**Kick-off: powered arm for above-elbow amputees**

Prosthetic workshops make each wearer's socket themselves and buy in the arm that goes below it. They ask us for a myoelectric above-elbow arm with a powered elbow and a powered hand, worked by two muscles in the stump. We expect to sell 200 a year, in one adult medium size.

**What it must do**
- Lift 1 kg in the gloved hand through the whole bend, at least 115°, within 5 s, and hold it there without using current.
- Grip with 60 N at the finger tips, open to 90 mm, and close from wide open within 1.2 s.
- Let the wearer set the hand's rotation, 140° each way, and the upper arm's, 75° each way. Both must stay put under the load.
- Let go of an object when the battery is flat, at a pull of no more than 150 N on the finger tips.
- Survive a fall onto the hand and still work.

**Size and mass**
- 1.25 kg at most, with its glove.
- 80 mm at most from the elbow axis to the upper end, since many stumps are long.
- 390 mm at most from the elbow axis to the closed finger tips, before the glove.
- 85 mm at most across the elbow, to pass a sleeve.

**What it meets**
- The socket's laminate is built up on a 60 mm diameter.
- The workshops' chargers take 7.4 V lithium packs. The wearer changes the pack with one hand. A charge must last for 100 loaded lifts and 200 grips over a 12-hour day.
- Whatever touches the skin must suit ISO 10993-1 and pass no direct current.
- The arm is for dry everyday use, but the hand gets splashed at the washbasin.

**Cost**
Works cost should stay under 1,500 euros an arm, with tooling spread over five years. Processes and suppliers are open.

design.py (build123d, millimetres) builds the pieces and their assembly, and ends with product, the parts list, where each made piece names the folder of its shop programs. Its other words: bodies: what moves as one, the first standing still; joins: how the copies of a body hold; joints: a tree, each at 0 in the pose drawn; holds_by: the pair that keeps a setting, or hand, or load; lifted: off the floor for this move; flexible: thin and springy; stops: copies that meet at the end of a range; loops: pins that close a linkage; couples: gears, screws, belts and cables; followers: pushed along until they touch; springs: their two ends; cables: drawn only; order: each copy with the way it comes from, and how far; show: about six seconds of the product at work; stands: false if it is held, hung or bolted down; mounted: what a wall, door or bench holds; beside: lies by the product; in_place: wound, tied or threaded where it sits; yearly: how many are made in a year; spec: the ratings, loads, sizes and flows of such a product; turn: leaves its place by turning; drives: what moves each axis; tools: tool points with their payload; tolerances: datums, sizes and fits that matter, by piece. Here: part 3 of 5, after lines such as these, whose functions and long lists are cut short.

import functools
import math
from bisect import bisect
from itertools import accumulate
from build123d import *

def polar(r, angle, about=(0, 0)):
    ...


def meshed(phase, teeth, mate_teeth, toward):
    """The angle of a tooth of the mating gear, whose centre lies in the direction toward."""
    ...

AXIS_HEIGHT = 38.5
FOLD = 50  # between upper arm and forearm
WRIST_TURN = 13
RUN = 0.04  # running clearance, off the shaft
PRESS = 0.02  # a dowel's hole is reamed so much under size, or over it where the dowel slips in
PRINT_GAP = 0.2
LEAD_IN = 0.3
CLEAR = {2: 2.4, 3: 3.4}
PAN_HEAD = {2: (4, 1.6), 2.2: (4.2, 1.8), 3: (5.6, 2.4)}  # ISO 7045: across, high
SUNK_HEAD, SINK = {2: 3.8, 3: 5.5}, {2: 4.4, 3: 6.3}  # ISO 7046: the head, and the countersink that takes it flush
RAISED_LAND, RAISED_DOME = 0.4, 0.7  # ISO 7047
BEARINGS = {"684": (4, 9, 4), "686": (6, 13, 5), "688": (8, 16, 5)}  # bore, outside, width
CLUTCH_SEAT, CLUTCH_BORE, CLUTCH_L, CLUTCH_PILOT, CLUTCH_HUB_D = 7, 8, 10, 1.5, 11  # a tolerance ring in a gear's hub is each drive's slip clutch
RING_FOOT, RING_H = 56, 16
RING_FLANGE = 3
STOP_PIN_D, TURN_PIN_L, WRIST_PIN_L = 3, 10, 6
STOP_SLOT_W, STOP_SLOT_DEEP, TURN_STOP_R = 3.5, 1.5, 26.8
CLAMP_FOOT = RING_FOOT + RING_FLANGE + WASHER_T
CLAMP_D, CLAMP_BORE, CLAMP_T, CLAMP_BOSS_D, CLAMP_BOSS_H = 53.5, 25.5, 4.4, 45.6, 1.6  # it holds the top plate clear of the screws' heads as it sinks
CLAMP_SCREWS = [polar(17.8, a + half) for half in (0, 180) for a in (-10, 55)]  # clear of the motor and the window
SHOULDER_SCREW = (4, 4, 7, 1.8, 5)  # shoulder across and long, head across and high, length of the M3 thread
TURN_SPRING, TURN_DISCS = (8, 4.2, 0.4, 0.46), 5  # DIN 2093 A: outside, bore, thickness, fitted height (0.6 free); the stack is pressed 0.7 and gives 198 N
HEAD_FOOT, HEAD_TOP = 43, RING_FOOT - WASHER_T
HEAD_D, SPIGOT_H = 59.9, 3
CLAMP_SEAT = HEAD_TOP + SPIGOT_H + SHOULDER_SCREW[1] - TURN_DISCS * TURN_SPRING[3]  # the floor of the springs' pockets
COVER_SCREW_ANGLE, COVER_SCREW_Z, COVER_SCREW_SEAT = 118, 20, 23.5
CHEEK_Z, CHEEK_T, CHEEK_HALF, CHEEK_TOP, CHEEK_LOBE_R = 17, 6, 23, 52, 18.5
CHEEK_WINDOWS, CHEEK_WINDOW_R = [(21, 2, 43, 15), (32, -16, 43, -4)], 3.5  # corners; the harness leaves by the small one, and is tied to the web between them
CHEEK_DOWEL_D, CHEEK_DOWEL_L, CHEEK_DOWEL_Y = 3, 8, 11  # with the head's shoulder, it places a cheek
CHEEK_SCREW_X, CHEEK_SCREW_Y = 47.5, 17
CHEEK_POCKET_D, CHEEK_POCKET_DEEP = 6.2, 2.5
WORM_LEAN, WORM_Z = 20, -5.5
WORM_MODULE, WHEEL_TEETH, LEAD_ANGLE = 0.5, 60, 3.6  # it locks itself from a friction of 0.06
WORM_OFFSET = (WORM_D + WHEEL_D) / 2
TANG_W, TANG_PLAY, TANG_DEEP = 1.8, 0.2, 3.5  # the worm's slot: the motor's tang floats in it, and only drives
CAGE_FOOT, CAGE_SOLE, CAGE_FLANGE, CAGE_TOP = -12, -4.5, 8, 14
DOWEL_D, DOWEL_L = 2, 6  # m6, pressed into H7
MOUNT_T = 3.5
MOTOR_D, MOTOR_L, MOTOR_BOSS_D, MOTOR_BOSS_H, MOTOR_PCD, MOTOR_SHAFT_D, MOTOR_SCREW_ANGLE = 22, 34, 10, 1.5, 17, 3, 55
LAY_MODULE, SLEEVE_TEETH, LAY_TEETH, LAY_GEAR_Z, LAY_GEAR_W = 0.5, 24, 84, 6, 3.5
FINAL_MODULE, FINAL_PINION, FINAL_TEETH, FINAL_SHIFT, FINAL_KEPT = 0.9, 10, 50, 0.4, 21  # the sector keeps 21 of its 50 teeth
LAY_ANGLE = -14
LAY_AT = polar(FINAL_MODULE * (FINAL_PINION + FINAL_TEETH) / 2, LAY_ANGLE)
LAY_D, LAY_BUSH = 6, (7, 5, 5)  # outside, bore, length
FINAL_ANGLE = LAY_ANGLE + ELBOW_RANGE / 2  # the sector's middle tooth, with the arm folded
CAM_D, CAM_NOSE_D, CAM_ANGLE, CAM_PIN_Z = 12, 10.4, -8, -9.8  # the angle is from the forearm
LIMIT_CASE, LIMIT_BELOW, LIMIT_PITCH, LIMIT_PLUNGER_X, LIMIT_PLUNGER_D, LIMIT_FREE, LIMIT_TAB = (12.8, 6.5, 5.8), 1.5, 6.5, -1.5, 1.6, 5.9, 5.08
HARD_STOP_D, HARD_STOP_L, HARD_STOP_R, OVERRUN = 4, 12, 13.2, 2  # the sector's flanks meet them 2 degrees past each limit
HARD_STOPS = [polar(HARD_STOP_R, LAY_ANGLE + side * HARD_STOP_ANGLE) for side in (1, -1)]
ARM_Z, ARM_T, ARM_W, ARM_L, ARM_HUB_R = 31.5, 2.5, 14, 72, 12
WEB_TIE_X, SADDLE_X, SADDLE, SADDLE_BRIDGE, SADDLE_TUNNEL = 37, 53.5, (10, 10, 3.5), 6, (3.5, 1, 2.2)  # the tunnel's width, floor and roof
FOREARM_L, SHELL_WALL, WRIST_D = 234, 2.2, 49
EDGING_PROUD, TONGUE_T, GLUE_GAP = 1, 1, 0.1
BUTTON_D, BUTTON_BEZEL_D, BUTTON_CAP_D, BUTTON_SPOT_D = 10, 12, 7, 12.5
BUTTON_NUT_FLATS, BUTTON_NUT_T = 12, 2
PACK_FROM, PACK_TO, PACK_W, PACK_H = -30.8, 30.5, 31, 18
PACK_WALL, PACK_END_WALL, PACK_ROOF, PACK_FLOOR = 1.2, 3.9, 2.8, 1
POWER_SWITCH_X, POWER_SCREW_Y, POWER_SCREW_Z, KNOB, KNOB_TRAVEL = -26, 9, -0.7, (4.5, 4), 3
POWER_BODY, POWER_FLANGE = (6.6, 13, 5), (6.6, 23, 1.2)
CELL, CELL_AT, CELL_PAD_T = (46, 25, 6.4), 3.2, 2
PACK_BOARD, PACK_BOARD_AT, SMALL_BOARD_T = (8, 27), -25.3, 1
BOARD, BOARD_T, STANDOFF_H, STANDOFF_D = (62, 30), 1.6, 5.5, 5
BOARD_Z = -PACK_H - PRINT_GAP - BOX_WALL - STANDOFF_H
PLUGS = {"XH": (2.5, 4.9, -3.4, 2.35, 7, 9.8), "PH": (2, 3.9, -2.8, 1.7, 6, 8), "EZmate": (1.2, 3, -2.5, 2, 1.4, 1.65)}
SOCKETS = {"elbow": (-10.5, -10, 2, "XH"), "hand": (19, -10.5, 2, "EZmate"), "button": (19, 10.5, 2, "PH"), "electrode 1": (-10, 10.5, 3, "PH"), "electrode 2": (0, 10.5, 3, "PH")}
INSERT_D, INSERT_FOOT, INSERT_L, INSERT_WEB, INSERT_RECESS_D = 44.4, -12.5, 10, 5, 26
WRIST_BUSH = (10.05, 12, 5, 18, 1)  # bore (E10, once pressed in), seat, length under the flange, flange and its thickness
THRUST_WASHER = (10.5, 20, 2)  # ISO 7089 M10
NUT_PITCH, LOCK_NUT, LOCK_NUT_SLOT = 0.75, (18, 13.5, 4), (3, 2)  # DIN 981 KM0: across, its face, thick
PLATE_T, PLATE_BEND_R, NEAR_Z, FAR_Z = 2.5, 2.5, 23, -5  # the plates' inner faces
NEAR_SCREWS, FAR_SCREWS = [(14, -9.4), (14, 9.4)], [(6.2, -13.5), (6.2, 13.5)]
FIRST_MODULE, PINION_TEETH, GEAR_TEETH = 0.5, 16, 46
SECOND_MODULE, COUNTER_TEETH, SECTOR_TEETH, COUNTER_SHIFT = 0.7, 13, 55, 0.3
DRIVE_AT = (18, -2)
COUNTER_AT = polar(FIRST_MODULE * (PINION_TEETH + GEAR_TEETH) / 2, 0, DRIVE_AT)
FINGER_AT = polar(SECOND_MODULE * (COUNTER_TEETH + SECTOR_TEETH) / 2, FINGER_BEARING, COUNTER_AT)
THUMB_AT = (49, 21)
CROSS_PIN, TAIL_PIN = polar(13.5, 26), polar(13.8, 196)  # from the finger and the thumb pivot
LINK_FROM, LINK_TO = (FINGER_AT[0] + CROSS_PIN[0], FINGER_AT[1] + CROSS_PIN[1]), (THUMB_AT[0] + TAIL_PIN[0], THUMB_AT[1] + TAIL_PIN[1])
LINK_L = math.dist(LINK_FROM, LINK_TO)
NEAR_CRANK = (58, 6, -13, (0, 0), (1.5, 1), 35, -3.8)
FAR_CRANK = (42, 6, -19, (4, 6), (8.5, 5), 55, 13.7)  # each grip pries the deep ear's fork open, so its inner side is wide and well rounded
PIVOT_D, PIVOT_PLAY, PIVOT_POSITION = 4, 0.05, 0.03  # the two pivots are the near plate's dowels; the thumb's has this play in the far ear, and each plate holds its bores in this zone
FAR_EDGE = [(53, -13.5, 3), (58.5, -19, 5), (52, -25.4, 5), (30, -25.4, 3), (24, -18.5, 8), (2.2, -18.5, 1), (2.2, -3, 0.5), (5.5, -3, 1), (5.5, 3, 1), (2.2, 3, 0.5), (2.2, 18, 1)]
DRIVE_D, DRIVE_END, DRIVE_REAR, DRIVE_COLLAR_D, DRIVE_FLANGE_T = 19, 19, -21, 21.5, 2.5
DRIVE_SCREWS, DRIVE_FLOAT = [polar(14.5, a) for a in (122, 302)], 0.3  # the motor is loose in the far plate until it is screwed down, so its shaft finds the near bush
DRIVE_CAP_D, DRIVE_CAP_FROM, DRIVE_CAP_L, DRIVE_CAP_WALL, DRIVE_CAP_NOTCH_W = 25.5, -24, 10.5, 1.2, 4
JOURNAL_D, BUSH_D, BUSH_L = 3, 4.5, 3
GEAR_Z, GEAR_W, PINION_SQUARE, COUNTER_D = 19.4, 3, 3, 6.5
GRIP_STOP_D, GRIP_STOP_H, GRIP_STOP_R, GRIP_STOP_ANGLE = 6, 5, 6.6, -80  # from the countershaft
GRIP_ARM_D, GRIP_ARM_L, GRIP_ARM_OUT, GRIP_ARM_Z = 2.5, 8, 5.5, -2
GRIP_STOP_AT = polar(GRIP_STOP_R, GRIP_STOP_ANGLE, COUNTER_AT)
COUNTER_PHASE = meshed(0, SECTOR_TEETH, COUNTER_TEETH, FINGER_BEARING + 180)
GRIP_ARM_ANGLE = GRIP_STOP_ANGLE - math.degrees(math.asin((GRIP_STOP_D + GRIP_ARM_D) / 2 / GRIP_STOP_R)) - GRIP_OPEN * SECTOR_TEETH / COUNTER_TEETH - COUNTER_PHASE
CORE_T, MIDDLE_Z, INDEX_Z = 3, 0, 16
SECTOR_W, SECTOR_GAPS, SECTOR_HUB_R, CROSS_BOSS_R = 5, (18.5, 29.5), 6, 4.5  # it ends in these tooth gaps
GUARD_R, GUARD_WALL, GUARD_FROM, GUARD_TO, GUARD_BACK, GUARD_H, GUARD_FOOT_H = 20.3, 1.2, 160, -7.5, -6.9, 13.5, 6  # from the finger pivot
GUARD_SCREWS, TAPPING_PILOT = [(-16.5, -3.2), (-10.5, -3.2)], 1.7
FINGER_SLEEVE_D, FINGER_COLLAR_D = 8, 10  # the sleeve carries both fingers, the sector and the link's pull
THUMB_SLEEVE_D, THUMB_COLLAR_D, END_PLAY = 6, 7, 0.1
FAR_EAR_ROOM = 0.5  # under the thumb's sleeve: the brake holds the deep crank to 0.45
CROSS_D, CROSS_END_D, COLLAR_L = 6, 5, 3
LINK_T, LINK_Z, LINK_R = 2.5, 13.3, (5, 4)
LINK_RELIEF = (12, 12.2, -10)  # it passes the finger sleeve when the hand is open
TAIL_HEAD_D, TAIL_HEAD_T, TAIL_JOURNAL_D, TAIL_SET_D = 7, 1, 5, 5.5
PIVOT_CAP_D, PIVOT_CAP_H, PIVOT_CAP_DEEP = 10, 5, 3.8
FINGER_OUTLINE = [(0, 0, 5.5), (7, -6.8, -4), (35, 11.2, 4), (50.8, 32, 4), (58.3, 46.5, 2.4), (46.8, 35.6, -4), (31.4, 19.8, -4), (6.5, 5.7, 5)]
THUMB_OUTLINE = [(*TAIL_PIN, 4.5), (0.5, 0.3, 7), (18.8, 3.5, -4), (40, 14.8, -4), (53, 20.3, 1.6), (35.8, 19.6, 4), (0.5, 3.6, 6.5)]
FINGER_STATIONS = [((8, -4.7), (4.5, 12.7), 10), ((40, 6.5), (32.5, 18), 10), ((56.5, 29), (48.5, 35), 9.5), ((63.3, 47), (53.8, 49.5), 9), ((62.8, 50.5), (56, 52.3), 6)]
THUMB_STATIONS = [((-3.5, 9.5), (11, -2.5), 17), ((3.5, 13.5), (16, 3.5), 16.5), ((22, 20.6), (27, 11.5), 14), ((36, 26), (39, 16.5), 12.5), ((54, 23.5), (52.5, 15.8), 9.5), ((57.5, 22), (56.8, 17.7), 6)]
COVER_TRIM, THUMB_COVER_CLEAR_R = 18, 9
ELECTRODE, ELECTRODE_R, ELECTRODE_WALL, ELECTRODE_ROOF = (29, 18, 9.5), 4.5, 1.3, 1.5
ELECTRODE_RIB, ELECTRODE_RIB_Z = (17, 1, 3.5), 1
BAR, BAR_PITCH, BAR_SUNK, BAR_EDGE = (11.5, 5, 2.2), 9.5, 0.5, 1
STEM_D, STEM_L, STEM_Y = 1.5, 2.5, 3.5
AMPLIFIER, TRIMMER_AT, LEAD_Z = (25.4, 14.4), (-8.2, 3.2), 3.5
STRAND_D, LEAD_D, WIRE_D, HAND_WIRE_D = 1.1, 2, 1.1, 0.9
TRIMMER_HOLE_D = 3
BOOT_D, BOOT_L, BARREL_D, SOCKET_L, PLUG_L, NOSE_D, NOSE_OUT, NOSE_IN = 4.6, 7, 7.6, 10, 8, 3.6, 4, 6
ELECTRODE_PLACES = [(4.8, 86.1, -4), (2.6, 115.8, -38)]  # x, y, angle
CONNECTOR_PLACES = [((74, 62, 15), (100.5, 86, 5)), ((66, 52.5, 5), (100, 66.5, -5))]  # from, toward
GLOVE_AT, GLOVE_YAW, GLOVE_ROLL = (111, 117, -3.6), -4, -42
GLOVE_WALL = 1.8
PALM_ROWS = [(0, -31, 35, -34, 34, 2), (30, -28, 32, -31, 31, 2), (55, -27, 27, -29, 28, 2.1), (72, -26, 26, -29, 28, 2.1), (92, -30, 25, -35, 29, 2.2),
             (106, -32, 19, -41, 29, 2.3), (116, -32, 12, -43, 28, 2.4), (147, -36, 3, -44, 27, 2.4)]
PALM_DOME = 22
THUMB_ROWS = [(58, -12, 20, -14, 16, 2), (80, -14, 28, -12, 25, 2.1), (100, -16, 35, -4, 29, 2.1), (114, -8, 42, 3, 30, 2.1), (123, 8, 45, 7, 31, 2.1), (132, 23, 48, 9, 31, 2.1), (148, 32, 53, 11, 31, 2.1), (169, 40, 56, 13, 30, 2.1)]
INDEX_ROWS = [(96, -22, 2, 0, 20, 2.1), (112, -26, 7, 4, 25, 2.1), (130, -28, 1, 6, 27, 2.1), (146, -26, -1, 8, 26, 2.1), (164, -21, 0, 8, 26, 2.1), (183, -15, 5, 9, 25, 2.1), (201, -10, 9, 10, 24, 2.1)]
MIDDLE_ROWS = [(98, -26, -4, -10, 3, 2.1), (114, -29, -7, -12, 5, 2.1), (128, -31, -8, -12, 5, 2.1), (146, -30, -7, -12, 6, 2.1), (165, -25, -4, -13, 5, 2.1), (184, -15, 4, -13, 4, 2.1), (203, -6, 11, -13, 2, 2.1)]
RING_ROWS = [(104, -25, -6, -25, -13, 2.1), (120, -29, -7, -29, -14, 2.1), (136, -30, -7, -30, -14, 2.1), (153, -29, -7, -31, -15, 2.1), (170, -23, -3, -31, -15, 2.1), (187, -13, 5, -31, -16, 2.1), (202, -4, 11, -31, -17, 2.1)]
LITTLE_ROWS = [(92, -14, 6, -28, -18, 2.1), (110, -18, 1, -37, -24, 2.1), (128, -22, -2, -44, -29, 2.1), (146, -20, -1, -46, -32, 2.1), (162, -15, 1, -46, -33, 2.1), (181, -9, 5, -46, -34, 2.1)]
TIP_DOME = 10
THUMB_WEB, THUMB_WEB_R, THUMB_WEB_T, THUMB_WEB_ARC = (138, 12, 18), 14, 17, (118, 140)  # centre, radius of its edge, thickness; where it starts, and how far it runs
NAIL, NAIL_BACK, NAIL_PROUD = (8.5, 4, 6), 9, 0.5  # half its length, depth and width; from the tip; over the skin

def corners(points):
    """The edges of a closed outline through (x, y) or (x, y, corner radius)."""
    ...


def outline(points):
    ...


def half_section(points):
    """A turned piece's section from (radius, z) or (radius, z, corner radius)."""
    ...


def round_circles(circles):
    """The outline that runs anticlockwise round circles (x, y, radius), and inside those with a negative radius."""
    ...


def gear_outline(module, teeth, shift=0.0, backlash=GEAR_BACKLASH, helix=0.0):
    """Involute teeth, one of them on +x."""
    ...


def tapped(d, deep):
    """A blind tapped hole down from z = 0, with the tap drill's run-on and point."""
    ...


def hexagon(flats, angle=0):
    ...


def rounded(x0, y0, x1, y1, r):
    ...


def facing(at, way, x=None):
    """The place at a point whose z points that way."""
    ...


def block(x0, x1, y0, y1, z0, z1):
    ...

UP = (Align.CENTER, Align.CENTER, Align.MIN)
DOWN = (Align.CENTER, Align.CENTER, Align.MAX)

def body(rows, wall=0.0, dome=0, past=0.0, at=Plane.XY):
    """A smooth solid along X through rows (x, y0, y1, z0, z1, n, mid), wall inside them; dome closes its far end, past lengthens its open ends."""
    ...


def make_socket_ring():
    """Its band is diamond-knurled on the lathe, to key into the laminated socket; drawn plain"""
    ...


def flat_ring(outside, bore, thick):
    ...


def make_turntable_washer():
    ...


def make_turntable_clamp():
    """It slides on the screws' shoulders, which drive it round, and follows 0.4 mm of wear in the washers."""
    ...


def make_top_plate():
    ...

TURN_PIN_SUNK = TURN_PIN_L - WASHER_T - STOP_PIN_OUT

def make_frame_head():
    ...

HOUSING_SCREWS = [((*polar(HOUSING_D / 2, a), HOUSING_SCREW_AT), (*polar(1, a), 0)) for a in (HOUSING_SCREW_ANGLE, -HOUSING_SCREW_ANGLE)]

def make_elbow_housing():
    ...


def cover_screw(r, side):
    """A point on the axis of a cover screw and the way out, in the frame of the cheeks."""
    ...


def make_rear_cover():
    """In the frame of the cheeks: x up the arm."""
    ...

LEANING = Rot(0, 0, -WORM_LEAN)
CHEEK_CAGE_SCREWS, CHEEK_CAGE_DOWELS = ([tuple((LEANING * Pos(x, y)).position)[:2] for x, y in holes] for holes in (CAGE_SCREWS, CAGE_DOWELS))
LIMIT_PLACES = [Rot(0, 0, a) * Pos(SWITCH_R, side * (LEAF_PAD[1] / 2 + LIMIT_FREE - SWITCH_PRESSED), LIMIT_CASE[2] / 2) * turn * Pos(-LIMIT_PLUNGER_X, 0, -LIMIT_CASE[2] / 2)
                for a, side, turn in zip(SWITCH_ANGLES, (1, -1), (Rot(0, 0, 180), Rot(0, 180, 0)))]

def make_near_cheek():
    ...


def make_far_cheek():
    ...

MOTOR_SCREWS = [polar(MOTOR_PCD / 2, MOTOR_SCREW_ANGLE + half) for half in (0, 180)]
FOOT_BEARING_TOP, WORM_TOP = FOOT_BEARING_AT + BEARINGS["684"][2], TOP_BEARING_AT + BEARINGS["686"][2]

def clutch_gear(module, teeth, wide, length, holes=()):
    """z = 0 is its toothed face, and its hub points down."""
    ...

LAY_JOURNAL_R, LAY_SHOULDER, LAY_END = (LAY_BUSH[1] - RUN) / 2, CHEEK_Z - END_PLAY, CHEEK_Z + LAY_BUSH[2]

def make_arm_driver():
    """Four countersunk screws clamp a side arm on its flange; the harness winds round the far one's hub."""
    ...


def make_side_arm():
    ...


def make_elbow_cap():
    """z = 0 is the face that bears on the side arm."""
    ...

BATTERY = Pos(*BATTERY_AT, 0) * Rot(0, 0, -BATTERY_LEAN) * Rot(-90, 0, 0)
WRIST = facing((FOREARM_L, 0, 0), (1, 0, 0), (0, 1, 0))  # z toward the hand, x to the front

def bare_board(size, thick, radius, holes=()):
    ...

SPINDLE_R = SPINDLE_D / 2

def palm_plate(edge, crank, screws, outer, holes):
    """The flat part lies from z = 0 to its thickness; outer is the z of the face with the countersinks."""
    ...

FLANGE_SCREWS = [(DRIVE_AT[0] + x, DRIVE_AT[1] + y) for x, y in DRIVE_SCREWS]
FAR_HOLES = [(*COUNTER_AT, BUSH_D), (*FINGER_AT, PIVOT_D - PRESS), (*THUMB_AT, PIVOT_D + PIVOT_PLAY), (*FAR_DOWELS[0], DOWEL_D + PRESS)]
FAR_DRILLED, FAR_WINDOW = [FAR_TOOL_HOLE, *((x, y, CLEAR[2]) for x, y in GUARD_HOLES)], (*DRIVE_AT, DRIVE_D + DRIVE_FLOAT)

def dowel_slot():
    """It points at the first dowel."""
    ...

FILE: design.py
def make_far_palm_plate():
    with BuildPart() as plate:
        add(palm_plate(FAR_EDGE, FAR_CRANK, [*FAR_SCREWS, GRIP_STOP_AT], 0, [*FAR_HOLES, *FAR_DRILLED, FAR_WINDOW, *((x, y, 2) for x, y in FLANGE_SCREWS)]))
        extrude(dowel_slot(), PLATE_T, dir=(0, 0, 1), mode=Mode.SUBTRACT)
    return plate.part


def make_gear_guard():
    """It stands on the far plate round the sector's teeth, and keeps the glove off them; x and y are from the finger pivot."""
    with BuildPart() as guard:
        with BuildSketch():
            Circle(GUARD_R + GUARD_WALL)
            add(outline([(-2 * GUARD_R, GUARD_BACK), (GUARD_TO, GUARD_BACK, 1), (GUARD_TO, 0), polar(GUARD_R - GUARD_WALL, 180), polar(GUARD_R - GUARD_WALL, GUARD_FROM), polar(2 * GUARD_R, GUARD_FROM)]), mode=Mode.INTERSECT)
            fillet(vertices().filter_by_position(Axis.Y, GUARD_BACK - 0.1, GUARD_BACK + 0.1).sort_by(Axis.X)[0], GUARD_WALL)
        extrude(amount=GUARD_H)
        with BuildSketch(Plane.XY.offset(GUARD_FOOT_H)):
            Circle(GUARD_R)
            split(bisect_by=Plane.ZX.offset(GUARD_BACK + GUARD_WALL))
        extrude(amount=GUARD_H, mode=Mode.SUBTRACT)
        with Locations(*GUARD_SCREWS):
            Cylinder(TAPPING_PILOT / 2, GUARD_FOOT_H, align=UP, mode=Mode.SUBTRACT)
    return guard.part


def make_grip_stop():
    """The countershaft's arm meets it when the hand is wide open, with the sector still in mesh; tapped M3."""
    return flat_ring(GRIP_STOP_D, 3, GRIP_STOP_H)


def make_drive_pinion():
    with BuildPart() as pinion:
        with BuildSketch():
            add(gear_outline(FIRST_MODULE, PINION_TEETH))
            Rectangle(PINION_SQUARE, PINION_SQUARE, mode=Mode.SUBTRACT)
        extrude(amount=GEAR_W)
    return pinion.part


SECTOR_Z, GEAR_TOP = MIDDLE_Z + CORE_T, GEAR_Z + GEAR_W
JOURNAL_R, COUNTER_FOOT, COUNTER_TOP = (JOURNAL_D - RUN) / 2, FAR_Z - PLATE_T + 0.3, NEAR_Z + PLATE_T - 0.8
COUNTER_SHOULDER, COUNTER_TEETH_Z = FAR_Z - PLATE_T + BUSH_L + END_PLAY, (SECTOR_Z - 0.5, SECTOR_Z + SECTOR_W + 0.5)
COUNTER_GEAR = (FIRST_MODULE, GEAR_TEETH, GEAR_W, GEAR_TOP - COUNTER_TEETH_Z[1])
COUNTER_FAR = [(JOURNAL_R - LEAD_IN, COUNTER_FOOT), (JOURNAL_R, COUNTER_FOOT + LEAD_IN), (JOURNAL_R, COUNTER_SHOULDER), (COUNTER_D / 2, COUNTER_SHOULDER), (COUNTER_D / 2, COUNTER_TEETH_Z[0])]
COUNTER_NEAR = [(JOURNAL_R - LEAD_IN, COUNTER_TOP), (JOURNAL_R, COUNTER_TOP - LEAD_IN), (JOURNAL_R, GEAR_TOP), (CLUTCH_SEAT / 2 - 0.2, GEAR_TOP), (CLUTCH_SEAT / 2, GEAR_TOP - 0.6), (CLUTCH_SEAT / 2, COUNTER_TEETH_Z[1])]


def make_counter_gear():
    return clutch_gear(*COUNTER_GEAR)


def make_countershaft():
    low, high = COUNTER_TEETH_Z
    with BuildPart() as shaft:
        revolve(half_section([(0, COUNTER_FOOT), *COUNTER_FAR, *COUNTER_NEAR[::-1], (0, COUNTER_TOP)]), Axis.Z)
        extrude(Pos(0, 0, low) * gear_outline(SECOND_MODULE, COUNTER_TEETH, COUNTER_SHIFT), high - low, dir=(0, 0, 1))
        with Locations(facing((0, 0, GRIP_ARM_Z), (*polar(1, GRIP_ARM_ANGLE), 0))):
            Cylinder((GRIP_ARM_D - PRESS) / 2, 2 * COUNTER_D, mode=Mode.SUBTRACT)
    return shaft.part


SECTOR_TIP_R = SECOND_MODULE * (SECTOR_TEETH / 2 + 1 - COUNTER_SHIFT)
SECTOR_RIM_R, SECTOR_WAIST_R = SECTOR_TIP_R - 4, 10.5


def spacer_outline():
    return round_circles([(0, 0, SECTOR_HUB_R), (*CROSS_PIN, CROSS_BOSS_R)])


def sector_blank():
    """The toothed rim, with a straight flank to the hub and a waisted one to the cross pin's boss."""
    a, b = (360 * gap / SECTOR_TEETH for gap in SECTOR_GAPS)
    with BuildSketch() as blank:
        add(round_circles([(0, 0, SECTOR_HUB_R), (*CROSS_PIN, CROSS_BOSS_R), (*polar(SECTOR_WAIST_R, a - 35), -3), (*polar(SECTOR_RIM_R, a), 0), (*polar(SECTOR_RIM_R, b), 0)]))
        add(Face(Wire([Edge.make_line(polar(SECTOR_RIM_R, a), polar(SECTOR_TIP_R, a)), Edge.make_three_point_arc(*(polar(SECTOR_TIP_R, t) for t in (a, (a + b) / 2, b))),
                       Edge.make_line(polar(SECTOR_TIP_R, b), polar(SECTOR_RIM_R, b)), Edge.make_line(polar(SECTOR_RIM_R, b), polar(SECTOR_RIM_R, a))])))
    return blank.sketch.face()


def make_finger_sector():
    with BuildPart() as sector:
        with BuildSketch():
            add(sector_blank())
            add(gear_outline(SECOND_MODULE, SECTOR_TEETH, -COUNTER_SHIFT), mode=Mode.INTERSECT)
            Circle(FINGER_SLEEVE_D / 2, mode=Mode.SUBTRACT)
            with Locations(CROSS_PIN):
                Circle(CROSS_D / 2, mode=Mode.SUBTRACT)
        extrude(amount=SECTOR_W)
    return sector.part


def two_eyed(face, first, at, second, thick):
    """A flat piece with a hole at its origin and another at a point."""
    with BuildPart() as piece:
        with BuildSketch():
            add(face)
            Circle(first / 2, mode=Mode.SUBTRACT)
            with Locations(at):
                Circle(second / 2, mode=Mode.SUBTRACT)
        extrude(amount=thick)
    return piece.part


def make_finger_spacer():
    return two_eyed(spacer_outline(), FINGER_SLEEVE_D + PRINT_GAP, CROSS_PIN, CROSS_D + PRINT_GAP, SECTOR_W)


def make_finger_core():
    return two_eyed(round_circles(FINGER_OUTLINE), FINGER_SLEEVE_D + RUN, CROSS_PIN, CROSS_END_D, CORE_T)

def make_thumb_core():
    with BuildPart() as core:
        add(two_eyed(round_circles(THUMB_OUTLINE), THUMB_SLEEVE_D, TAIL_PIN, PIVOT_D, CORE_T))
        with Locations((*TAIL_PIN, CORE_T)):
            CounterSinkHole(PIVOT_D / 2, TAIL_SET_D / 2, CORE_T, 90)
    return core.part


def link_outline():
    return round_circles([(0, 0, LINK_R[0]), (LINK_L, 0, LINK_R[1]), LINK_RELIEF])


def make_thumb_link():
    return two_eyed(link_outline(), CROSS_D + 2 * RUN, (LINK_L, 0), TAIL_JOURNAL_D + 2 * RUN, LINK_T)


def sleeve_outside(seat, foot, collar, shoulder, top):
    r = (seat + PRESS) / 2
    return [(collar / 2 - LEAD_IN, foot), (collar / 2, foot + LEAD_IN), (collar / 2, shoulder), (r, shoulder), (r, top - LEAD_IN), (r - LEAD_IN, top)]


FAR_EAR_Z, NEAR_EAR_Z = FAR_Z + FAR_CRANK[-1], NEAR_Z + NEAR_CRANK[-1]  # their inner faces
FINGER_SLEEVE = sleeve_outside(FINGER_SLEEVE_D, FAR_Z + END_PLAY, FINGER_COLLAR_D, MIDDLE_Z, NEAR_Z - END_PLAY)
THUMB_SLEEVE = sleeve_outside(THUMB_SLEEVE_D, FAR_EAR_Z + FAR_EAR_ROOM, THUMB_COLLAR_D, INDEX_Z, NEAR_EAR_Z - END_PLAY)
SLEEVE_BORE = PIVOT_D + PIVOT_PLAY


def sleeve(outside):
    with BuildPart() as bush:
        revolve(half_section([*outside, (SLEEVE_BORE / 2, outside[-1][1]), (SLEEVE_BORE / 2, outside[0][1])]), Axis.Z)
    return bush.part


def make_finger_sleeve():
    return sleeve(FINGER_SLEEVE)


def make_thumb_sleeve():
    return sleeve(THUMB_SLEEVE)


CROSS_HALF, CROSS_SHOULDER = (INDEX_Z + CORE_T - MIDDLE_Z) / 2 - END_PLAY, (INDEX_Z - SECTOR_Z) / 2
CROSS_END = [((CROSS_D + PRESS) / 2, CROSS_SHOULDER - 0.2), (CROSS_D / 2 - 0.1, CROSS_SHOULDER), ((CROSS_END_D - PRESS) / 2, CROSS_SHOULDER), ((CROSS_END_D - PRESS) / 2, CROSS_HALF - 0.2), (CROSS_END_D / 2 - 0.2, CROSS_HALF)]
CROSS_HOLES, CROSS_TAP = [((0, 0, side * CROSS_HALF), (0, 0, side)) for side in (-1, 1)], 6


def make_cross_pin():
    """It ties both fingers to the sector and carries the link; tapped M3 at each end."""
    with BuildPart() as pin:
        revolve(half_section([(0, -CROSS_HALF), *((r, -z) for r, z in CROSS_END[::-1]), *CROSS_END, (0, CROSS_HALF)]), Axis.Z)
        with Locations(*[facing(*hole) for hole in CROSS_HOLES]):
            add(tapped(3, CROSS_TAP), mode=Mode.SUBTRACT)
    return pin.part


TAIL_PIN_Z = LINK_Z - END_PLAY
TAIL_SHOULDER, TAIL_PIN_L, TAIL_SHANK_R = INDEX_Z - TAIL_PIN_Z, INDEX_Z + CORE_T - TAIL_PIN_Z, (PIVOT_D - PRESS) / 2
TAIL_PROFILE = [(TAIL_HEAD_D / 2, -TAIL_HEAD_T), (TAIL_HEAD_D / 2, 0), (TAIL_JOURNAL_D / 2, 0), (TAIL_JOURNAL_D / 2, TAIL_SHOULDER), (TAIL_SHANK_R, TAIL_SHOULDER)]


def make_tail_pin():
    """A shoulder rivet, set flush in the thumb's core."""
    with BuildPart() as pin:
        revolve(half_section([(0, -TAIL_HEAD_T), *TAIL_PROFILE, (TAIL_SHANK_R, TAIL_PIN_L - TAIL_SET_D / 2 + TAIL_SHANK_R), (TAIL_SET_D / 2, TAIL_PIN_L), (0, TAIL_PIN_L)]), Axis.Z)
    return pin.part


PIVOT_CAP_PROFILE = [(PIVOT_CAP_D / 2, 0), (PIVOT_CAP_D / 2, PIVOT_CAP_H, PIVOT_CAP_H - 0.6)]
PIVOT_CAP_BORE = PIVOT_D + PRINT_GAP


def make_pivot_cap():
    with BuildPart() as cap:
        revolve(half_section([(0, PIVOT_CAP_DEEP), (PIVOT_CAP_BORE / 2, PIVOT_CAP_DEEP), (PIVOT_CAP_BORE / 2, 0), *PIVOT_CAP_PROFILE, (0, PIVOT_CAP_H)]), Axis.Z)
    return cap.part


def drive_cap_notch():
    return Plane.YZ * Pos(0, DRIVE_CAP_WALL + DRIVE_CAP_L * 0.75) * outline([(x * DRIVE_CAP_NOTCH_W / 2, y * DRIVE_CAP_L * 0.75, DRIVE_CAP_NOTCH_W / 2) for x, y in ((-1, -1), (1, -1), (1, 1), (-1, 1))])


def make_drive_cap():
    """z = 0 is its closed end; the motor's wires leave by the notch."""
    bore = (DRIVE_D + GLUE_GAP) / 2
    with BuildPart() as cap:
        revolve(half_section([(0, 0), (DRIVE_CAP_D / 2, 0, 2), (DRIVE_CAP_D / 2, DRIVE_CAP_L), (bore + LEAD_IN, DRIVE_CAP_L), (bore, DRIVE_CAP_L - LEAD_IN), (bore, DRIVE_CAP_WALL), (0, DRIVE_CAP_WALL)]), Axis.Z)
        extrude(drive_cap_notch(), DRIVE_CAP_D, dir=(-1, 0, 0), mode=Mode.SUBTRACT)
    return cap.part


def digit_form(stations):
    """A cover's outside, about z = 0, with a mitre at each knuckle."""
    sections = []
    for back, palm, thick in stations:
        across = Vector(*palm) - Vector(*back)
        plane = Plane(origin=(Vector(*palm) + Vector(*back)) / 2, x_dir=across, z_dir=across.cross(Vector(0, 0, 1)))
        w, h, r = across.length / 2, thick / 2, 0.36 * min(across.length, thick)
        sections.append(plane * Wire(corners([(-w, -h, r), (w, -h, r), (w, h, r), (-w, h, r)])))
    return Solid.make_loft(sections, ruled=True)


def core_room(circles):
    return Solid.extrude(Pos(0, 0, -CORE_T / 2) * round_circles(circles), (0, 0, CORE_T))


def finger_trim(side):
    """What a finger's cover lacks on its inner side, where sector and link lie, and the hole for the screw's collar on its outer side."""
    return [block(-10, COVER_TRIM, -20, 20, -side * CORE_T / 2, -side * 10), Solid.make_cylinder(CROSS_D / 2, 10, Plane(origin=(*CROSS_PIN, 0), z_dir=(0, 0, side)))]


def finger_cover(side):
    with BuildPart() as cover:
        add(digit_form(FINGER_STATIONS))
        add([core_room(FINGER_OUTLINE), *finger_trim(side)], mode=Mode.SUBTRACT)
    return cover.part


def make_index_cover():
    return finger_cover(1)


def make_middle_cover():
    return finger_cover(-1)


def make_thumb_cover():
    with BuildPart() as cover:
        add(digit_form(THUMB_STATIONS))
        add(core_room(THUMB_OUTLINE), mode=Mode.SUBTRACT)
        Hole(THUMB_COVER_CLEAR_R)
    return cover.part


# ---------------------------------------------------------------- electrodes: the lead leaves toward +x
BARS_X = (-BAR_PITCH, 0, BAR_PITCH)
ELECTRODE_CEILING = ELECTRODE[2] - ELECTRODE_ROOF
LID_T, LID_WALL = 1, 0.8


def make_electrode_case():
    length, width, high = ELECTRODE
    with BuildPart() as case:
        with BuildSketch():
            RectangleRounded(length, width, ELECTRODE_R)
        extrude(amount=high)
        fillet(case.edges().group_by(Axis.Z)[-1], 1)
        with Locations((0, 0, ELECTRODE_RIB_Z)):  # ribs that hold it in the socket's wall
            Box(ELECTRODE_RIB[0], width + 2 * ELECTRODE_RIB[1], ELECTRODE_RIB[2], align=UP)
        for wall, deep in ((ELECTRODE_WALL, ELECTRODE_CEILING), (LID_WALL, LID_T)):
            with BuildSketch():
                RectangleRounded(length - 2 * wall, width - 2 * wall, ELECTRODE_R - wall)
            extrude(amount=deep, mode=Mode.SUBTRACT)
        with BuildSketch(Plane.XY.offset(high - BAR_SUNK)):
            with Locations(*[(x, 0) for x in BARS_X]):
                SlotOverall(BAR[0] + PRINT_GAP, BAR[1] + PRINT_GAP, rotation=90)
        extrude(amount=BAR_SUNK, mode=Mode.SUBTRACT)
        with Locations(*[(x, STEM_Y, high) for x in BARS_X]):
            Hole(STEM_D / 2 + GLUE_GAP)
        with BuildSketch(Plane.YZ):
            with Locations((0, LEAD_Z)):
                SlotOverall(3 * STRAND_D + 0.6, STRAND_D + 0.4)
        extrude(amount=length, mode=Mode.SUBTRACT)
    return case.part


def make_electrode_lid():
    inset = LID_WALL + GLUE_GAP
    with BuildPart() as lid:
        with BuildSketch():
            RectangleRounded(ELECTRODE[0] - 2 * inset, ELECTRODE[1] - 2 * inset, ELECTRODE_R - inset)
            with Locations((TRIMMER_AT[0], -TRIMMER_AT[1])):  # the gain is set through it
                Circle(TRIMMER_HOLE_D / 2, mode=Mode.SUBTRACT)
        extrude(amount=LID_T)
    return lid.part


def make_electrode_bar():
    with BuildPart() as bar:
        with BuildSketch():
            SlotOverall(*BAR[:2])
        extrude(amount=BAR[2])
        fillet(bar.edges().group_by(Axis.Z)[-1], BAR_EDGE)
        with Locations((STEM_Y, 0)):
            Cylinder(STEM_D / 2, STEM_L, align=DOWN)
    return bar.part


def make_amplifier_board():
    return bare_board(AMPLIFIER, SMALL_BOARD_T, 3, [(x, -STEM_Y, STEM_D + 0.2) for x in BARS_X])


# ---------------------------------------------------------------- glove
DIGITS = (THUMB_ROWS, INDEX_ROWS, MIDDLE_ROWS, RING_ROWS, LITTLE_ROWS)


def nail(rows):
    """A flat oval that stands out of a finger's back, or of the thumb's."""
    side = 1 if rows is THUMB_ROWS else -1
    before, tip = rows[-2:]
    lean = (tip[1] + tip[2] - before[1] - before[2]) / 2 / (tip[0] - before[0])
    half, middle = (tip[2] - tip[1]) / 2, (tip[1] + tip[2]) / 2 - lean * NAIL_BACK
    place = Pos(tip[0] - NAIL_BACK, middle + side * (half + NAIL_PROUD - NAIL[1]), (tip[3] + tip[4]) / 2) * Rot(0, 0, math.degrees(math.atan(lean)) - side * 12)
    ball = Solid.make_sphere(1, angle3=270).rotate(Axis.Z, 45 - 90 * side)  # its open quarter lies in the finger
    return place * ball.transform_geometry(Matrix([[NAIL[0], 0, 0, 0], [0, NAIL[1], 0, 0], [0, 0, NAIL[2], 0]]))


def thumb_web():
    """The skin between the thumb and the index finger."""
    start, arc = THUMB_WEB_ARC
    rim = Plane.XZ * Pos(THUMB_WEB_R + THUMB_WEB_T / 2, 0) * Face(Wire.make_circle(THUMB_WEB_T / 2))
    return Pos(*THUMB_WEB) * Rot(0, 0, start) * Solid.revolve(rim, arc, Axis.Z)


@functools.cache
def glove_form():
    return body(PALM_ROWS, dome=PALM_DOME).fuse(*(body(rows, dome=TIP_DOME).fuse(nail(rows)) for rows in DIGITS), thumb_web())


@functools.cache
def glove_room():
    """The ring and little fingers have no metal digit, and are solid."""
    return body(PALM_ROWS, GLOVE_WALL, PALM_DOME, past=1).fuse(*(body(rows, GLOVE_WALL, TIP_DOME) for rows in (THUMB_ROWS, INDEX_ROWS, MIDDLE_ROWS)))


def make_glove():
    with BuildPart() as glove:
        add(glove_form())
        add(glove_room(), mode=Mode.SUBTRACT)
    return glove.part


# ---------------------------------------------------------------- bought parts
def cross_recess(d, top):
    with BuildPart() as recess:
        with Locations((0, 0, top)):
            Box(1.05 * d, 0.25 * d, d)
            Box(0.25 * d, 1.05 * d, d)
            Cone(0.1 * d, 0.95 * d, d, mode=Mode.INTERSECT)
    return recess.part


def screw_tip(d, length):
    return [(0, -length), (0.38 * d, -length), (d / 2, 0.12 * d - length)]


@functools.cache
def make_pan_screw(d, length):
    across, high = PAN_HEAD[d]
    with BuildPart() as screw:
        revolve(half_section([*screw_tip(d, length), (d / 2, 0), (across / 2, 0), (across / 2, high, 0.65 * high), (0, high)]), Axis.Z)
        add(cross_recess(d, high), mode=Mode.SUBTRACT)
    return screw.part


@functools.cache
def make_sunk_screw(d, length):
    r, land = SUNK_HEAD[d] / 2, (SINK[d] - SUNK_HEAD[d]) / 2
    with BuildPart() as screw:
        revolve(half_section([*screw_tip(d, length), (d / 2, (d - SINK[d]) / 2), (r, -land), (r, 0), (0, 0)]), Axis.Z)
        add(cross_recess(d, 0), mode=Mode.SUBTRACT)
    return screw.part


@functools.cache
def make_raised_screw(d, length):
    """ISO 7047; z = 0 is where its cone ends."""
    r, top = SUNK_HEAD[d] / 2, RAISED_LAND + RAISED_DOME
    with BuildPart() as screw:
        revolve(half_section([*screw_tip(d, length - RAISED_LAND), (d / 2, d / 2 - r), (r, 0), (r, RAISED_LAND), (r / 2, top, 5), (0, top)]), Axis.Z)
        add(cross_recess(d, top), mode=Mode.SUBTRACT)
    return screw.part


def make_shoulder_screw():
    """z = 0 is the shoulder's end, which is tightened on the frame's head."""
    d, length, across, high, threaded = SHOULDER_SCREW
    with BuildPart() as screw:
        revolve(half_section([*screw_tip(3, threaded), (1.5, 0), (d / 2, 0), (d / 2, length), (across / 2, length), (across / 2, length + high, LEAD_IN), (0, length + high)]), Axis.Z)
        extrude(Pos(0, 0, length + high) * hexagon(2), 1.5, dir=(0, 0, -1), mode=Mode.SUBTRACT)
    return screw.part


def make_tolerance_ring():
    """A slit band of spring steel; its waves are squeezed between shaft and bore, and are drawn as a plain wall"""
    with BuildPart() as ring:
        add(flat_ring(CLUTCH_BORE + 2 * PRESS, CLUTCH_SEAT - 2 * PRESS, CLUTCH_L))
        add(block(0, CLUTCH_BORE, -0.3, 0.3, 0, CLUTCH_L), mode=Mode.SUBTRACT)
    return ring.part


@functools.cache
def make_dowel(d, length):
    with BuildPart() as dowel:
        Cylinder(d / 2, length, align=UP)
        chamfer(dowel.edges().filter_by(GeomType.CIRCLE), d / 10)
    return dowel.part


@functools.cache
def make_bearing_ring(size, outer):
    bore, outside, width = BEARINGS[size]
    race = bore + (outside - bore) / 3.1
    return flat_ring(outside, race + 0.2, width) if outer else flat_ring(race, bore, width)


def make_disc_spring(outside, bore, thick, high):
    with BuildPart() as disc:
        revolve(half_section([(outside / 2, 0), (outside / 2, thick), (bore / 2, high), (bore / 2, high - thick)]), Axis.Z)
    return disc.part


def make_spring_stack():
    """Discs laid alternately, drawn as one"""
    outside, bore, thick, high = TURN_SPRING
    land = 0.15
    with BuildPart() as stack:
        for k in range(TURN_DISCS):
            section = [(outside / 2 - land, 0), (outside / 2, 0), (outside / 2, thick), (bore / 2 + land, high), (bore / 2, high), (bore / 2, high - thick)]
            revolve(half_section([(r, k * high + (high - z if k % 2 else z)) for r, z in section]), Axis.Z)
    return stack.part


def make_lock_nut():
    across, face, thick = LOCK_NUT
    with BuildPart() as nut:
        revolve(half_section([(SPINDLE_R, 0), (face / 2, 0), (across / 2, 1.3), (across / 2, thick), (SPINDLE_R, thick)]), Axis.Z)
        with PolarLocations(across / 2, 4):
            Box(2 * LOCK_NUT_SLOT[1], LOCK_NUT_SLOT[0], 3 * thick, mode=Mode.SUBTRACT)
    return nut.part


def make_button_nut():
    with BuildPart() as nut:
        with BuildSketch():
            RegularPolygon(BUTTON_NUT_FLATS / 2, 6, major_radius=False)
            Circle(BUTTON_D / 2, mode=Mode.SUBTRACT)
        extrude(amount=BUTTON_NUT_T)
    return nut.part


TIE_W, TIE_T, TIE_HEAD = 2.5, 1, (4.7, 3.6, 5)


def make_cable_tie(wide, high):
    """It draws the harness onto a bar of this section, which lies along x under z = 0, and takes any pull on it."""
    with BuildPart() as tie:
        with BuildSketch(Plane.YZ):
            add(rounded(-wide / 2 - TIE_T, -high - TIE_T, wide / 2 + TIE_T, LEAD_D + TIE_T, TIE_T))
            add(outline([(-wide / 2, -high), (wide / 2, -high), (wide / 2, LEAD_D), (-wide / 2, LEAD_D)]), mode=Mode.SUBTRACT)
        extrude(amount=TIE_W / 2, both=True)
        with Locations((0, -wide / 2, LEAD_D + TIE_T)):
            Box(*TIE_HEAD, align=(Align.CENTER, Align.MAX, Align.MAX))
    return tie.part


def make_tie_saddle():
    (long, wide, high), (tunnel, floor, roof) = SADDLE, SADDLE_TUNNEL
    with BuildPart() as saddle:
        Box(long, wide, floor, align=UP)
        Box(long, SADDLE_BRIDGE, high, align=UP)
        add(block(-tunnel / 2, tunnel / 2, -wide, wide, floor, roof), mode=Mode.SUBTRACT)
    return saddle.part


def make_wrist_bush():
    bore, seat, length, flange, thick = WRIST_BUSH
    outside = seat + 2 * PRESS
    with BuildPart() as bush:
        revolve(half_section([(bore / 2, -thick), (flange / 2, -thick), (flange / 2, 0), (outside / 2, 0), (outside / 2, length), (bore / 2, length)]), Axis.Z)
    return bush.part


MOTOR_TAGS, MOTOR_TAP = [(x, -MOTOR_D / 2 - 1.5, 4 - MOTOR_L) for x in (-2, 2)], 3.2
MOTOR_TAPS = [(-x, y) for x, y in MOTOR_SCREWS]


def make_elbow_motor():
    """Its face lies on z = 0, and the shaft points to +z."""
    r = MOTOR_D / 2
    with BuildPart() as motor:
        revolve(half_section([(0, -MOTOR_L), (r, -MOTOR_L, 1), (r, 0), (MOTOR_BOSS_D / 2, 0), (MOTOR_BOSS_D / 2, MOTOR_BOSS_H), (MOTOR_SHAFT_D / 2 + RUN / 2, MOTOR_BOSS_H),
                              (MOTOR_SHAFT_D / 2 + RUN / 2, -8), (0, -8)]), Axis.Z)
        with Locations(*MOTOR_TAPS):
            Cylinder(1, MOTOR_TAP, align=DOWN, mode=Mode.SUBTRACT)
        for x, y, z in MOTOR_TAGS:
            add(block(x - 0.7, x + 0.7, y, y + 2, z - 0.2, z + 0.2))
    return motor.part


def make_elbow_motor_shaft():
    tang_from = CAGE_TOP + MOUNT_T - WORM_TOP - 0.3
    with BuildPart() as shaft:
        with Locations((0, 0, -8 + RUN)):
            Cylinder(MOTOR_SHAFT_D / 2, 8 - RUN + tang_from + TANG_DEEP, align=UP)
        for side in (-1, 1):
            add(block(-5, 5, side * (TANG_W - TANG_PLAY) / 2, side * 5, tang_from, 10), mode=Mode.SUBTRACT)
    return shaft.part


DRIVE_TAGS = [(-4, y, DRIVE_REAR - 1) for y in (-1, 1)]


def make_hand_gearmotor():
    """z as in the hand."""
    r, flange = DRIVE_D / 2, FAR_Z - PLATE_T
    with BuildPart() as motor:
        revolve(half_section([(0, DRIVE_REAR), (r, DRIVE_REAR, 0.5), (r, DRIVE_CAP_FROM + DRIVE_CAP_L), (DRIVE_COLLAR_D / 2, DRIVE_CAP_FROM + DRIVE_CAP_L), (DRIVE_COLLAR_D / 2, flange), (r, flange), (r, DRIVE_END, 0.8),
                              (2 + RUN / 2, DRIVE_END), (2 + RUN / 2, DRIVE_END - 8), (0, DRIVE_END - 8)]), Axis.Z)
        with BuildSketch(Plane.XY.offset(flange)):
            SlotCenterPoint((0, 0), DRIVE_SCREWS[0], 5.5)
            with Locations(*DRIVE_SCREWS):
                Circle(CLEAR[2] / 2, mode=Mode.SUBTRACT)
        extrude(amount=-DRIVE_FLANGE_T)
        for x, y, z in DRIVE_TAGS:
            add(block(x - 0.7, x + 0.7, y - 0.2, y + 0.2, z, z + 1.5))
    return motor.part


def make_hand_gearmotor_shaft():
    with BuildPart() as shaft:
        revolve(half_section([(0, DRIVE_END - 8 + RUN), (2, DRIVE_END - 8 + RUN), (2, GEAR_TOP), (JOURNAL_R, GEAR_TOP), (JOURNAL_R, COUNTER_TOP), (0, COUNTER_TOP)]), Axis.Z)
        with BuildSketch(Plane.XY.offset(GEAR_Z)):
            Circle(3)
            Rectangle(PINION_SQUARE - PRESS, PINION_SQUARE - PRESS, mode=Mode.SUBTRACT)
        extrude(amount=GEAR_W, mode=Mode.SUBTRACT)
    return shaft.part


LIMIT_TOP, LIMIT_TAB_L = LIMIT_CASE[1] - LIMIT_BELOW, 3.5


def make_limit_switch():
    with BuildPart() as case:
        add(block(-LIMIT_CASE[0] / 2, LIMIT_CASE[0] / 2, -LIMIT_BELOW, LIMIT_TOP, 0, LIMIT_CASE[2]))
        chamfer(case.edges().filter_by(Axis.Z), 0.4)
        with Locations((-LIMIT_PITCH / 2, 0), (LIMIT_PITCH / 2, 0)):
            Hole(1.05)
        with Locations((LIMIT_PLUNGER_X, LIMIT_TOP - 1, LIMIT_CASE[2] / 2)):
            Cylinder(LIMIT_PLUNGER_D / 2 + 0.05, 2.4, rotation=(90, 0, 0), mode=Mode.SUBTRACT)
        with Locations(*[(x, -LIMIT_BELOW - LIMIT_TAB_L / 2, LIMIT_CASE[2] / 2) for x in (-LIMIT_TAB, 0, LIMIT_TAB)]):
            Box(0.5, LIMIT_TAB_L, 1.2)
    return case.part


def make_limit_plunger():
    with BuildPart() as plunger:
        with Locations(facing((LIMIT_PLUNGER_X, LIMIT_FREE, LIMIT_CASE[2] / 2), (0, 1, 0))):
            Cylinder(LIMIT_PLUNGER_D / 2, 2.1, align=DOWN)
        fillet(plunger.edges().group_by(Axis.Y)[-1], LIMIT_PLUNGER_D / 5)
    return plunger.part


DIODE_LEG = 2.5


def make_diode():
    """DO-15, its leads bent to the switch's outer tabs."""
    with BuildPart() as diode:
        with BuildLine() as lead:
            FilletPolyline((-LIMIT_TAB, DIODE_LEG), (-LIMIT_TAB, 0), (LIMIT_TAB, 0), (LIMIT_TAB, DIODE_LEG), radius=1)
        with BuildSketch(Plane(origin=(-LIMIT_TAB, DIODE_LEG, 0), z_dir=(0, 1, 0))):
            Circle(0.4)
        sweep(path=lead.line)
        Cylinder(1.6, 6.5, rotation=(0, 90, 0))
    return diode.part


def make_power_switch():
    """z = 0 is its flange's face."""
    with BuildPart() as switch:
        Box(*POWER_FLANGE, align=DOWN)
        Box(*POWER_BODY, align=DOWN)
        Box(KNOB[0] + 0.1, KNOB[1] + KNOB_TRAVEL, 2, align=DOWN, mode=Mode.SUBTRACT)
        with Locations((0, -POWER_SCREW_Y), (0, POWER_SCREW_Y)):
            Hole(1)
        with Locations(*[(0, y, -POWER_BODY[2]) for y in (-4, 0, 4)]):
            Box(1.5, 0.4, 2, align=DOWN)
    return switch.part


def make_power_knob():
    with BuildPart() as knob:
        with Locations((0, 0, -2)):
            Box(*KNOB, 2 + PACK_ROOF + 1.8, align=UP)
        chamfer(knob.edges().group_by(Axis.Z)[-1], 0.4)
    return knob.part


def make_cell():
    with BuildPart() as cell:
        Box(*CELL, align=UP)
        fillet(cell.edges().filter_by(Axis.X), 1.5)
    return cell.part


CONTACT_L = PACK_FLOOR - PACK_H - BOARD_Z


def make_contact_pin():
    """As the pack presses it in, by 1 mm."""
    with BuildPart() as pin:
        revolve(half_section([(0, -BOARD_T - 0.6), (0.45, -BOARD_T - 0.6), (0.45, 0), (1.2, 0), (1.2, CONTACT_L - 1.5), (0.7, CONTACT_L - 1.5), (0.7, CONTACT_L, 0.5), (0, CONTACT_L)]), Axis.Z)
    return pin.part


@functools.cache
def make_board_plug(ways, kind):
    """A socket with its keyed plug in it."""
    pitch, more, back, front, socket, high = PLUGS[kind]
    half = (pitch * (ways - 1) + more) / 2
    with BuildPart() as plug:
        add(block(-half, half, back, front, 0, socket))
        add(block(0.6 - half, half - 0.6, back + 0.9, front - 0.5, socket, high))
        add(block(-0.5, 0.5, front - 0.5, front, socket, high))
    return plug.part


def make_trimmer_plug():
    """It lies flush in the lid, squeezed in its hole, and its bead springs out behind it."""
    r = TRIMMER_HOLE_D / 2 + 0.15
    with BuildPart() as plug:
        revolve(half_section([(0, 0), (r, 0), (r, LID_T), (r + 0.25, LID_T), (r + 0.25, LID_T + 0.3), (r - 0.35, LID_T + 1), (0, LID_T + 1)]), Axis.Z)
    return plug.part


BUTTON_L = 10


def make_button():
    with BuildPart() as button:
        revolve(half_section([(0, -BUTTON_L), (BUTTON_D / 2, -BUTTON_L), (BUTTON_D / 2, 0), (BUTTON_BEZEL_D / 2, 0), (BUTTON_BEZEL_D / 2, 1.8, 1), (BUTTON_CAP_D / 2 + 0.05, 1.8), (BUTTON_CAP_D / 2 + 0.05, -2), (0, -2)]), Axis.Z)
        with Locations((-2, 0, -BUTTON_L), (2, 0, -BUTTON_L)):
            Box(0.4, 1.5, 2, align=DOWN)
    return button.part


def make_button_cap():
    with BuildPart() as cap:
        revolve(half_section([(0, -1), (BUTTON_CAP_D / 2, -1), (BUTTON_CAP_D / 2, 2.3, 0.5), (0, 2.3)]), Axis.Z)
    return cap.part


MATED = BOOT_L + SOCKET_L
CONNECTOR_L = MATED + NOSE_OUT + PLUG_L + BOOT_L


def make_lead_socket():
    with BuildPart() as socket:
        revolve(half_section([(0, 0), (BOOT_D / 2 - 0.2, 0, 0.5), (BOOT_D / 2, BOOT_L), (BARREL_D / 2, BOOT_L, 0.4), (BARREL_D / 2 - 0.3, MATED, 1), (NOSE_D / 2, MATED), (NOSE_D / 2, MATED - NOSE_IN), (0, MATED - NOSE_IN)]), Axis.Z)
    return socket.part


def make_lead_plug():
    grip = MATED + NOSE_OUT
    with BuildPart() as plug:
        revolve(half_section([(0, MATED - NOSE_IN), (NOSE_D / 2, MATED - NOSE_IN), (NOSE_D / 2, grip), (BARREL_D / 2, grip, 0.6), (BARREL_D / 2 - 0.4, grip + PLUG_L, 0.6), (BOOT_D / 2, grip + PLUG_L),
                              (BOOT_D / 2 - 0.2, CONNECTOR_L, 0.5), (0, CONNECTOR_L)]), Axis.Z)
    return plug.part


# ---------------------------------------------------------------- where things stand
FOREARM = Pos(0, 0, AXIS_HEIGHT) * Rot(0, 0, -90)
ELBOW = FOREARM * Rot(0, 0, FOLD)
UPPER = ELBOW * facing((0, 0, 0), (1, 0, 0), (0, 1, 0))
CAM = FOREARM * Rot(0, 0, CAM_ANGLE)
CAGE = ELBOW * LEANING * Pos(0, WORM_OFFSET, WORM_Z) * Rot(0, 90, 0)
LAY_PHASE = meshed(FINAL_ANGLE, FINAL_TEETH, FINAL_PINION, LAY_ANGLE)
WHEEL_PHASE = meshed(LAY_PHASE, LAY_TEETH, SLEEVE_TEETH, LAY_ANGLE + 180)
WORM_PHASE = 270 - WHEEL_TEETH * (90 - WORM_LEAN - WHEEL_PHASE)
LAY, WHEEL = ELBOW * Pos(*LAY_AT) * Rot(0, 0, LAY_PHASE), ELBOW * Rot(0, 0, WHEEL_PHASE)
WEB_Y, WEB_W = (CHEEK_WINDOWS[0][1] + CHEEK_WINDOWS[1][3]) / 2, CHEEK_WINDOWS[0][1] - CHEEK_WINDOWS[1][3]
OVER = Rot(0, 180, 0)
MOTOR = CAGE * Pos(0, 0, CAGE_TOP + MOUNT_T) * OVER
WEB_TIE = ELBOW * Pos(WEB_TIE_X, WEB_Y, -CHEEK_Z - CHEEK_T) * OVER
ARM_SADDLE = FOREARM * Pos(SADDLE_X, 0, -ARM_Z)
LIMITS = [ELBOW * Pos(0, 0, -CHEEK_Z) * place for place in LIMIT_PLACES]
SIDES = [FOREARM, FOREARM * Rot(180, 0, 0)]
BAY = FOREARM * BATTERY
CONTROL = BAY * Pos(0, 0, BOARD_Z) * Rot(180, 0, 0)
SOCKET_PLACES = {name: CONTROL * Pos(x, y, BOARD_T) for name, (x, y, *_) in SOCKETS.items()}
PACK_INSIDE = BAY * Pos(0, 0, PACK_FLOOR - PACK_H)
POWER = BAY * Pos(POWER_SWITCH_X, 0, -PACK_ROOF)
CUFF = FOREARM * WRIST
BASE = CUFF * Rot(0, 0, -WRIST_TURN)
WEB_Z = INSERT_FOOT + INSERT_L - INSERT_WEB
WRIST_SPRING_Z = WEB_Z - WRIST_BUSH[4] - THRUST_WASHER[2]
HAND = FOREARM * Pos(FOREARM_L, 0, 0) * Rot(-WRIST_TURN, 0, 0)
DRIVE, FINGERS, THUMB = (HAND * Pos(*at) for at in (DRIVE_AT, FINGER_AT, THUMB_AT))
PINION = DRIVE * Rot(0, 0, meshed(COUNTER_PHASE, GEAR_TEETH, PINION_TEETH, 180))
COUNTER = HAND * Pos(*COUNTER_AT) * Rot(0, 0, COUNTER_PHASE)

GRIP_ARM = COUNTER * facing((0, 0, GRIP_ARM_Z), (*polar(1, GRIP_ARM_ANGLE), 0))
CROSS = FINGERS * Pos(*CROSS_PIN)
LINK = CROSS * Rot(0, 0, math.degrees(math.atan2(LINK_TO[1] - LINK_FROM[1], LINK_TO[0] - LINK_FROM[0])))
NEAR_FACE, FAR_FACE, PIVOT_OUT = NEAR_Z + PLATE_T, FAR_Z - PLATE_T, 3.5
ELECTRODES = [FOREARM * Pos(x, y, -AXIS_HEIGHT) * Rot(0, 0, angle) for x, y, angle in ELECTRODE_PLACES]
CONNECTORS = [FOREARM * facing(start, Vector(toward) - Vector(start)) for start, toward in CONNECTOR_PLACES]
GLOVE = FOREARM * Pos(*GLOVE_AT) * Rot(0, 0, GLOVE_YAW) * Rot(GLOVE_ROLL, 0, 0)


def at_height(z):
    return Pos(0, 0, z)


if __name__ == "__main__":
    turntable_washer, side_arm, elbow_cap, finger_core, pivot_cap = make_turntable_washer(), make_side_arm(), make_elbow_cap(), make_finger_core(), make_pivot_cap()
    limit_switch, limit_plunger, diode, cell, contact_pin, lock_nut = make_limit_switch(), make_limit_plunger(), make_diode(), make_cell(), make_contact_pin(), make_lock_nut()
    electrode_case, electrode_lid, electrode_bar, amplifier_board = make_electrode_case(), make_electrode_lid(), make_electrode_bar(), make_amplifier_board()
    turntable_spring, clamp_screw, tolerance_ring = make_spring_stack(), make_shoulder_screw(), make_tolerance_ring()
    lay_bush, gear_bush, collar = flat_ring(*LAY_BUSH), flat_ring(BUSH_D, JOURNAL_D, BUSH_L), flat_ring(CROSS_D, 3.2, COLLAR_L)
    lead_socket, lead_plug, arm_driver = make_lead_socket(), make_lead_plug(), make_arm_driver()
    assembly = Compound(children=[
        UPPER * at_height(RING_FOOT) * make_socket_ring(),  # Socket ring-1
        *[UPPER * at_height(z) * turntable_washer for z in (HEAD_TOP, RING_FOOT + RING_FLANGE)],  # Turntable washer
        UPPER * at_height(CLAMP_FOOT) * make_turntable_clamp(),  # Turntable clamp-1
        *[UPPER * Pos(x, y, CLAMP_SEAT) * turntable_spring for x, y in CLAMP_SCREWS],  # Turntable spring
        *[UPPER * Pos(x, y, HEAD_TOP + SPIGOT_H) * clamp_screw for x, y in CLAMP_SCREWS],  # Clamp screw
        UPPER * at_height(CLAMP_FOOT + CLAMP_T) * make_top_plate(),  # Top plate-1
        UPPER * Pos(TURN_STOP_R, 0, HEAD_TOP - TURN_PIN_SUNK) * make_dowel(STOP_PIN_D, TURN_PIN_L),  # Turntable stop-1
        UPPER * at_height(HEAD_FOOT) * make_frame_head(),  # Frame head-1
        UPPER * make_elbow_housing(),  # Elbow housing-1
        *[UPPER * facing(*screw) * make_raised_screw(3, 6) for screw in HOUSING_SCREWS],  # Housing screw
        ELBOW * make_rear_cover(),  # Rear cover-1
        *[ELBOW * facing(*cover_screw(COVER_SCREW_SEAT, side)) * make_pan_screw(2, 8) for side in (1, -1)],  # Cover screw
        ELBOW * at_height(CHEEK_Z) * make_near_cheek(),  # Near cheek-1
        ELBOW * at_height(-CHEEK_Z) * make_far_cheek(),  # Far cheek-1
        *[ELBOW * facing((CHEEK_SCREW_X, y, side * (CHEEK_Z + CHEEK_T - CHEEK_POCKET_DEEP)), (0, 0, side)) * make_pan_screw(3, 8) for side in (1, -1) for y in (-CHEEK_SCREW_Y, CHEEK_SCREW_Y)],  # Cheek screw
        *[ELBOW * Pos(CHEEK_SCREW_X, side * CHEEK_DOWEL_Y, side * CHEEK_Z - CHEEK_DOWEL_L / 2) * make_dowel(CHEEK_DOWEL_D, CHEEK_DOWEL_L) for side in (1, -1)],  # Cheek dowel
        *[ELBOW * Pos(x, y, -CHEEK_Z - CHEEK_T) * OVER * make_sunk_screw(3, 10) for x, y in CHEEK_CAGE_SCREWS],  # Cage screw
        *[ELBOW * Pos(x, y, -CHEEK_Z - DOWEL_L / 2) * make_dowel(DOWEL_D, DOWEL_L) for x, y in CHEEK_CAGE_DOWELS],  # Cage dowel
        *[LAY * at_height(z) * lay_bush for z in (CHEEK_Z, -LAY_END)],  # Lay bush
        *[ELBOW * Pos(x, y, CHEEK_Z + CHEEK_T - HARD_STOP_L) * make_dowel(HARD_STOP_D, HARD_STOP_L) for x, y in HARD_STOPS],  # Hard stop
        *[side * at_height(CHEEK_Z) * make_bearing_ring("688", True) for side in SIDES],  # Elbow bearing outer
        *[side * at_height(CHEEK_Z) * make_bearing_ring("688", False) for side in SIDES],  # Elbow bearing inner
        *[place * limit_switch for place in LIMITS],  # Limit switch
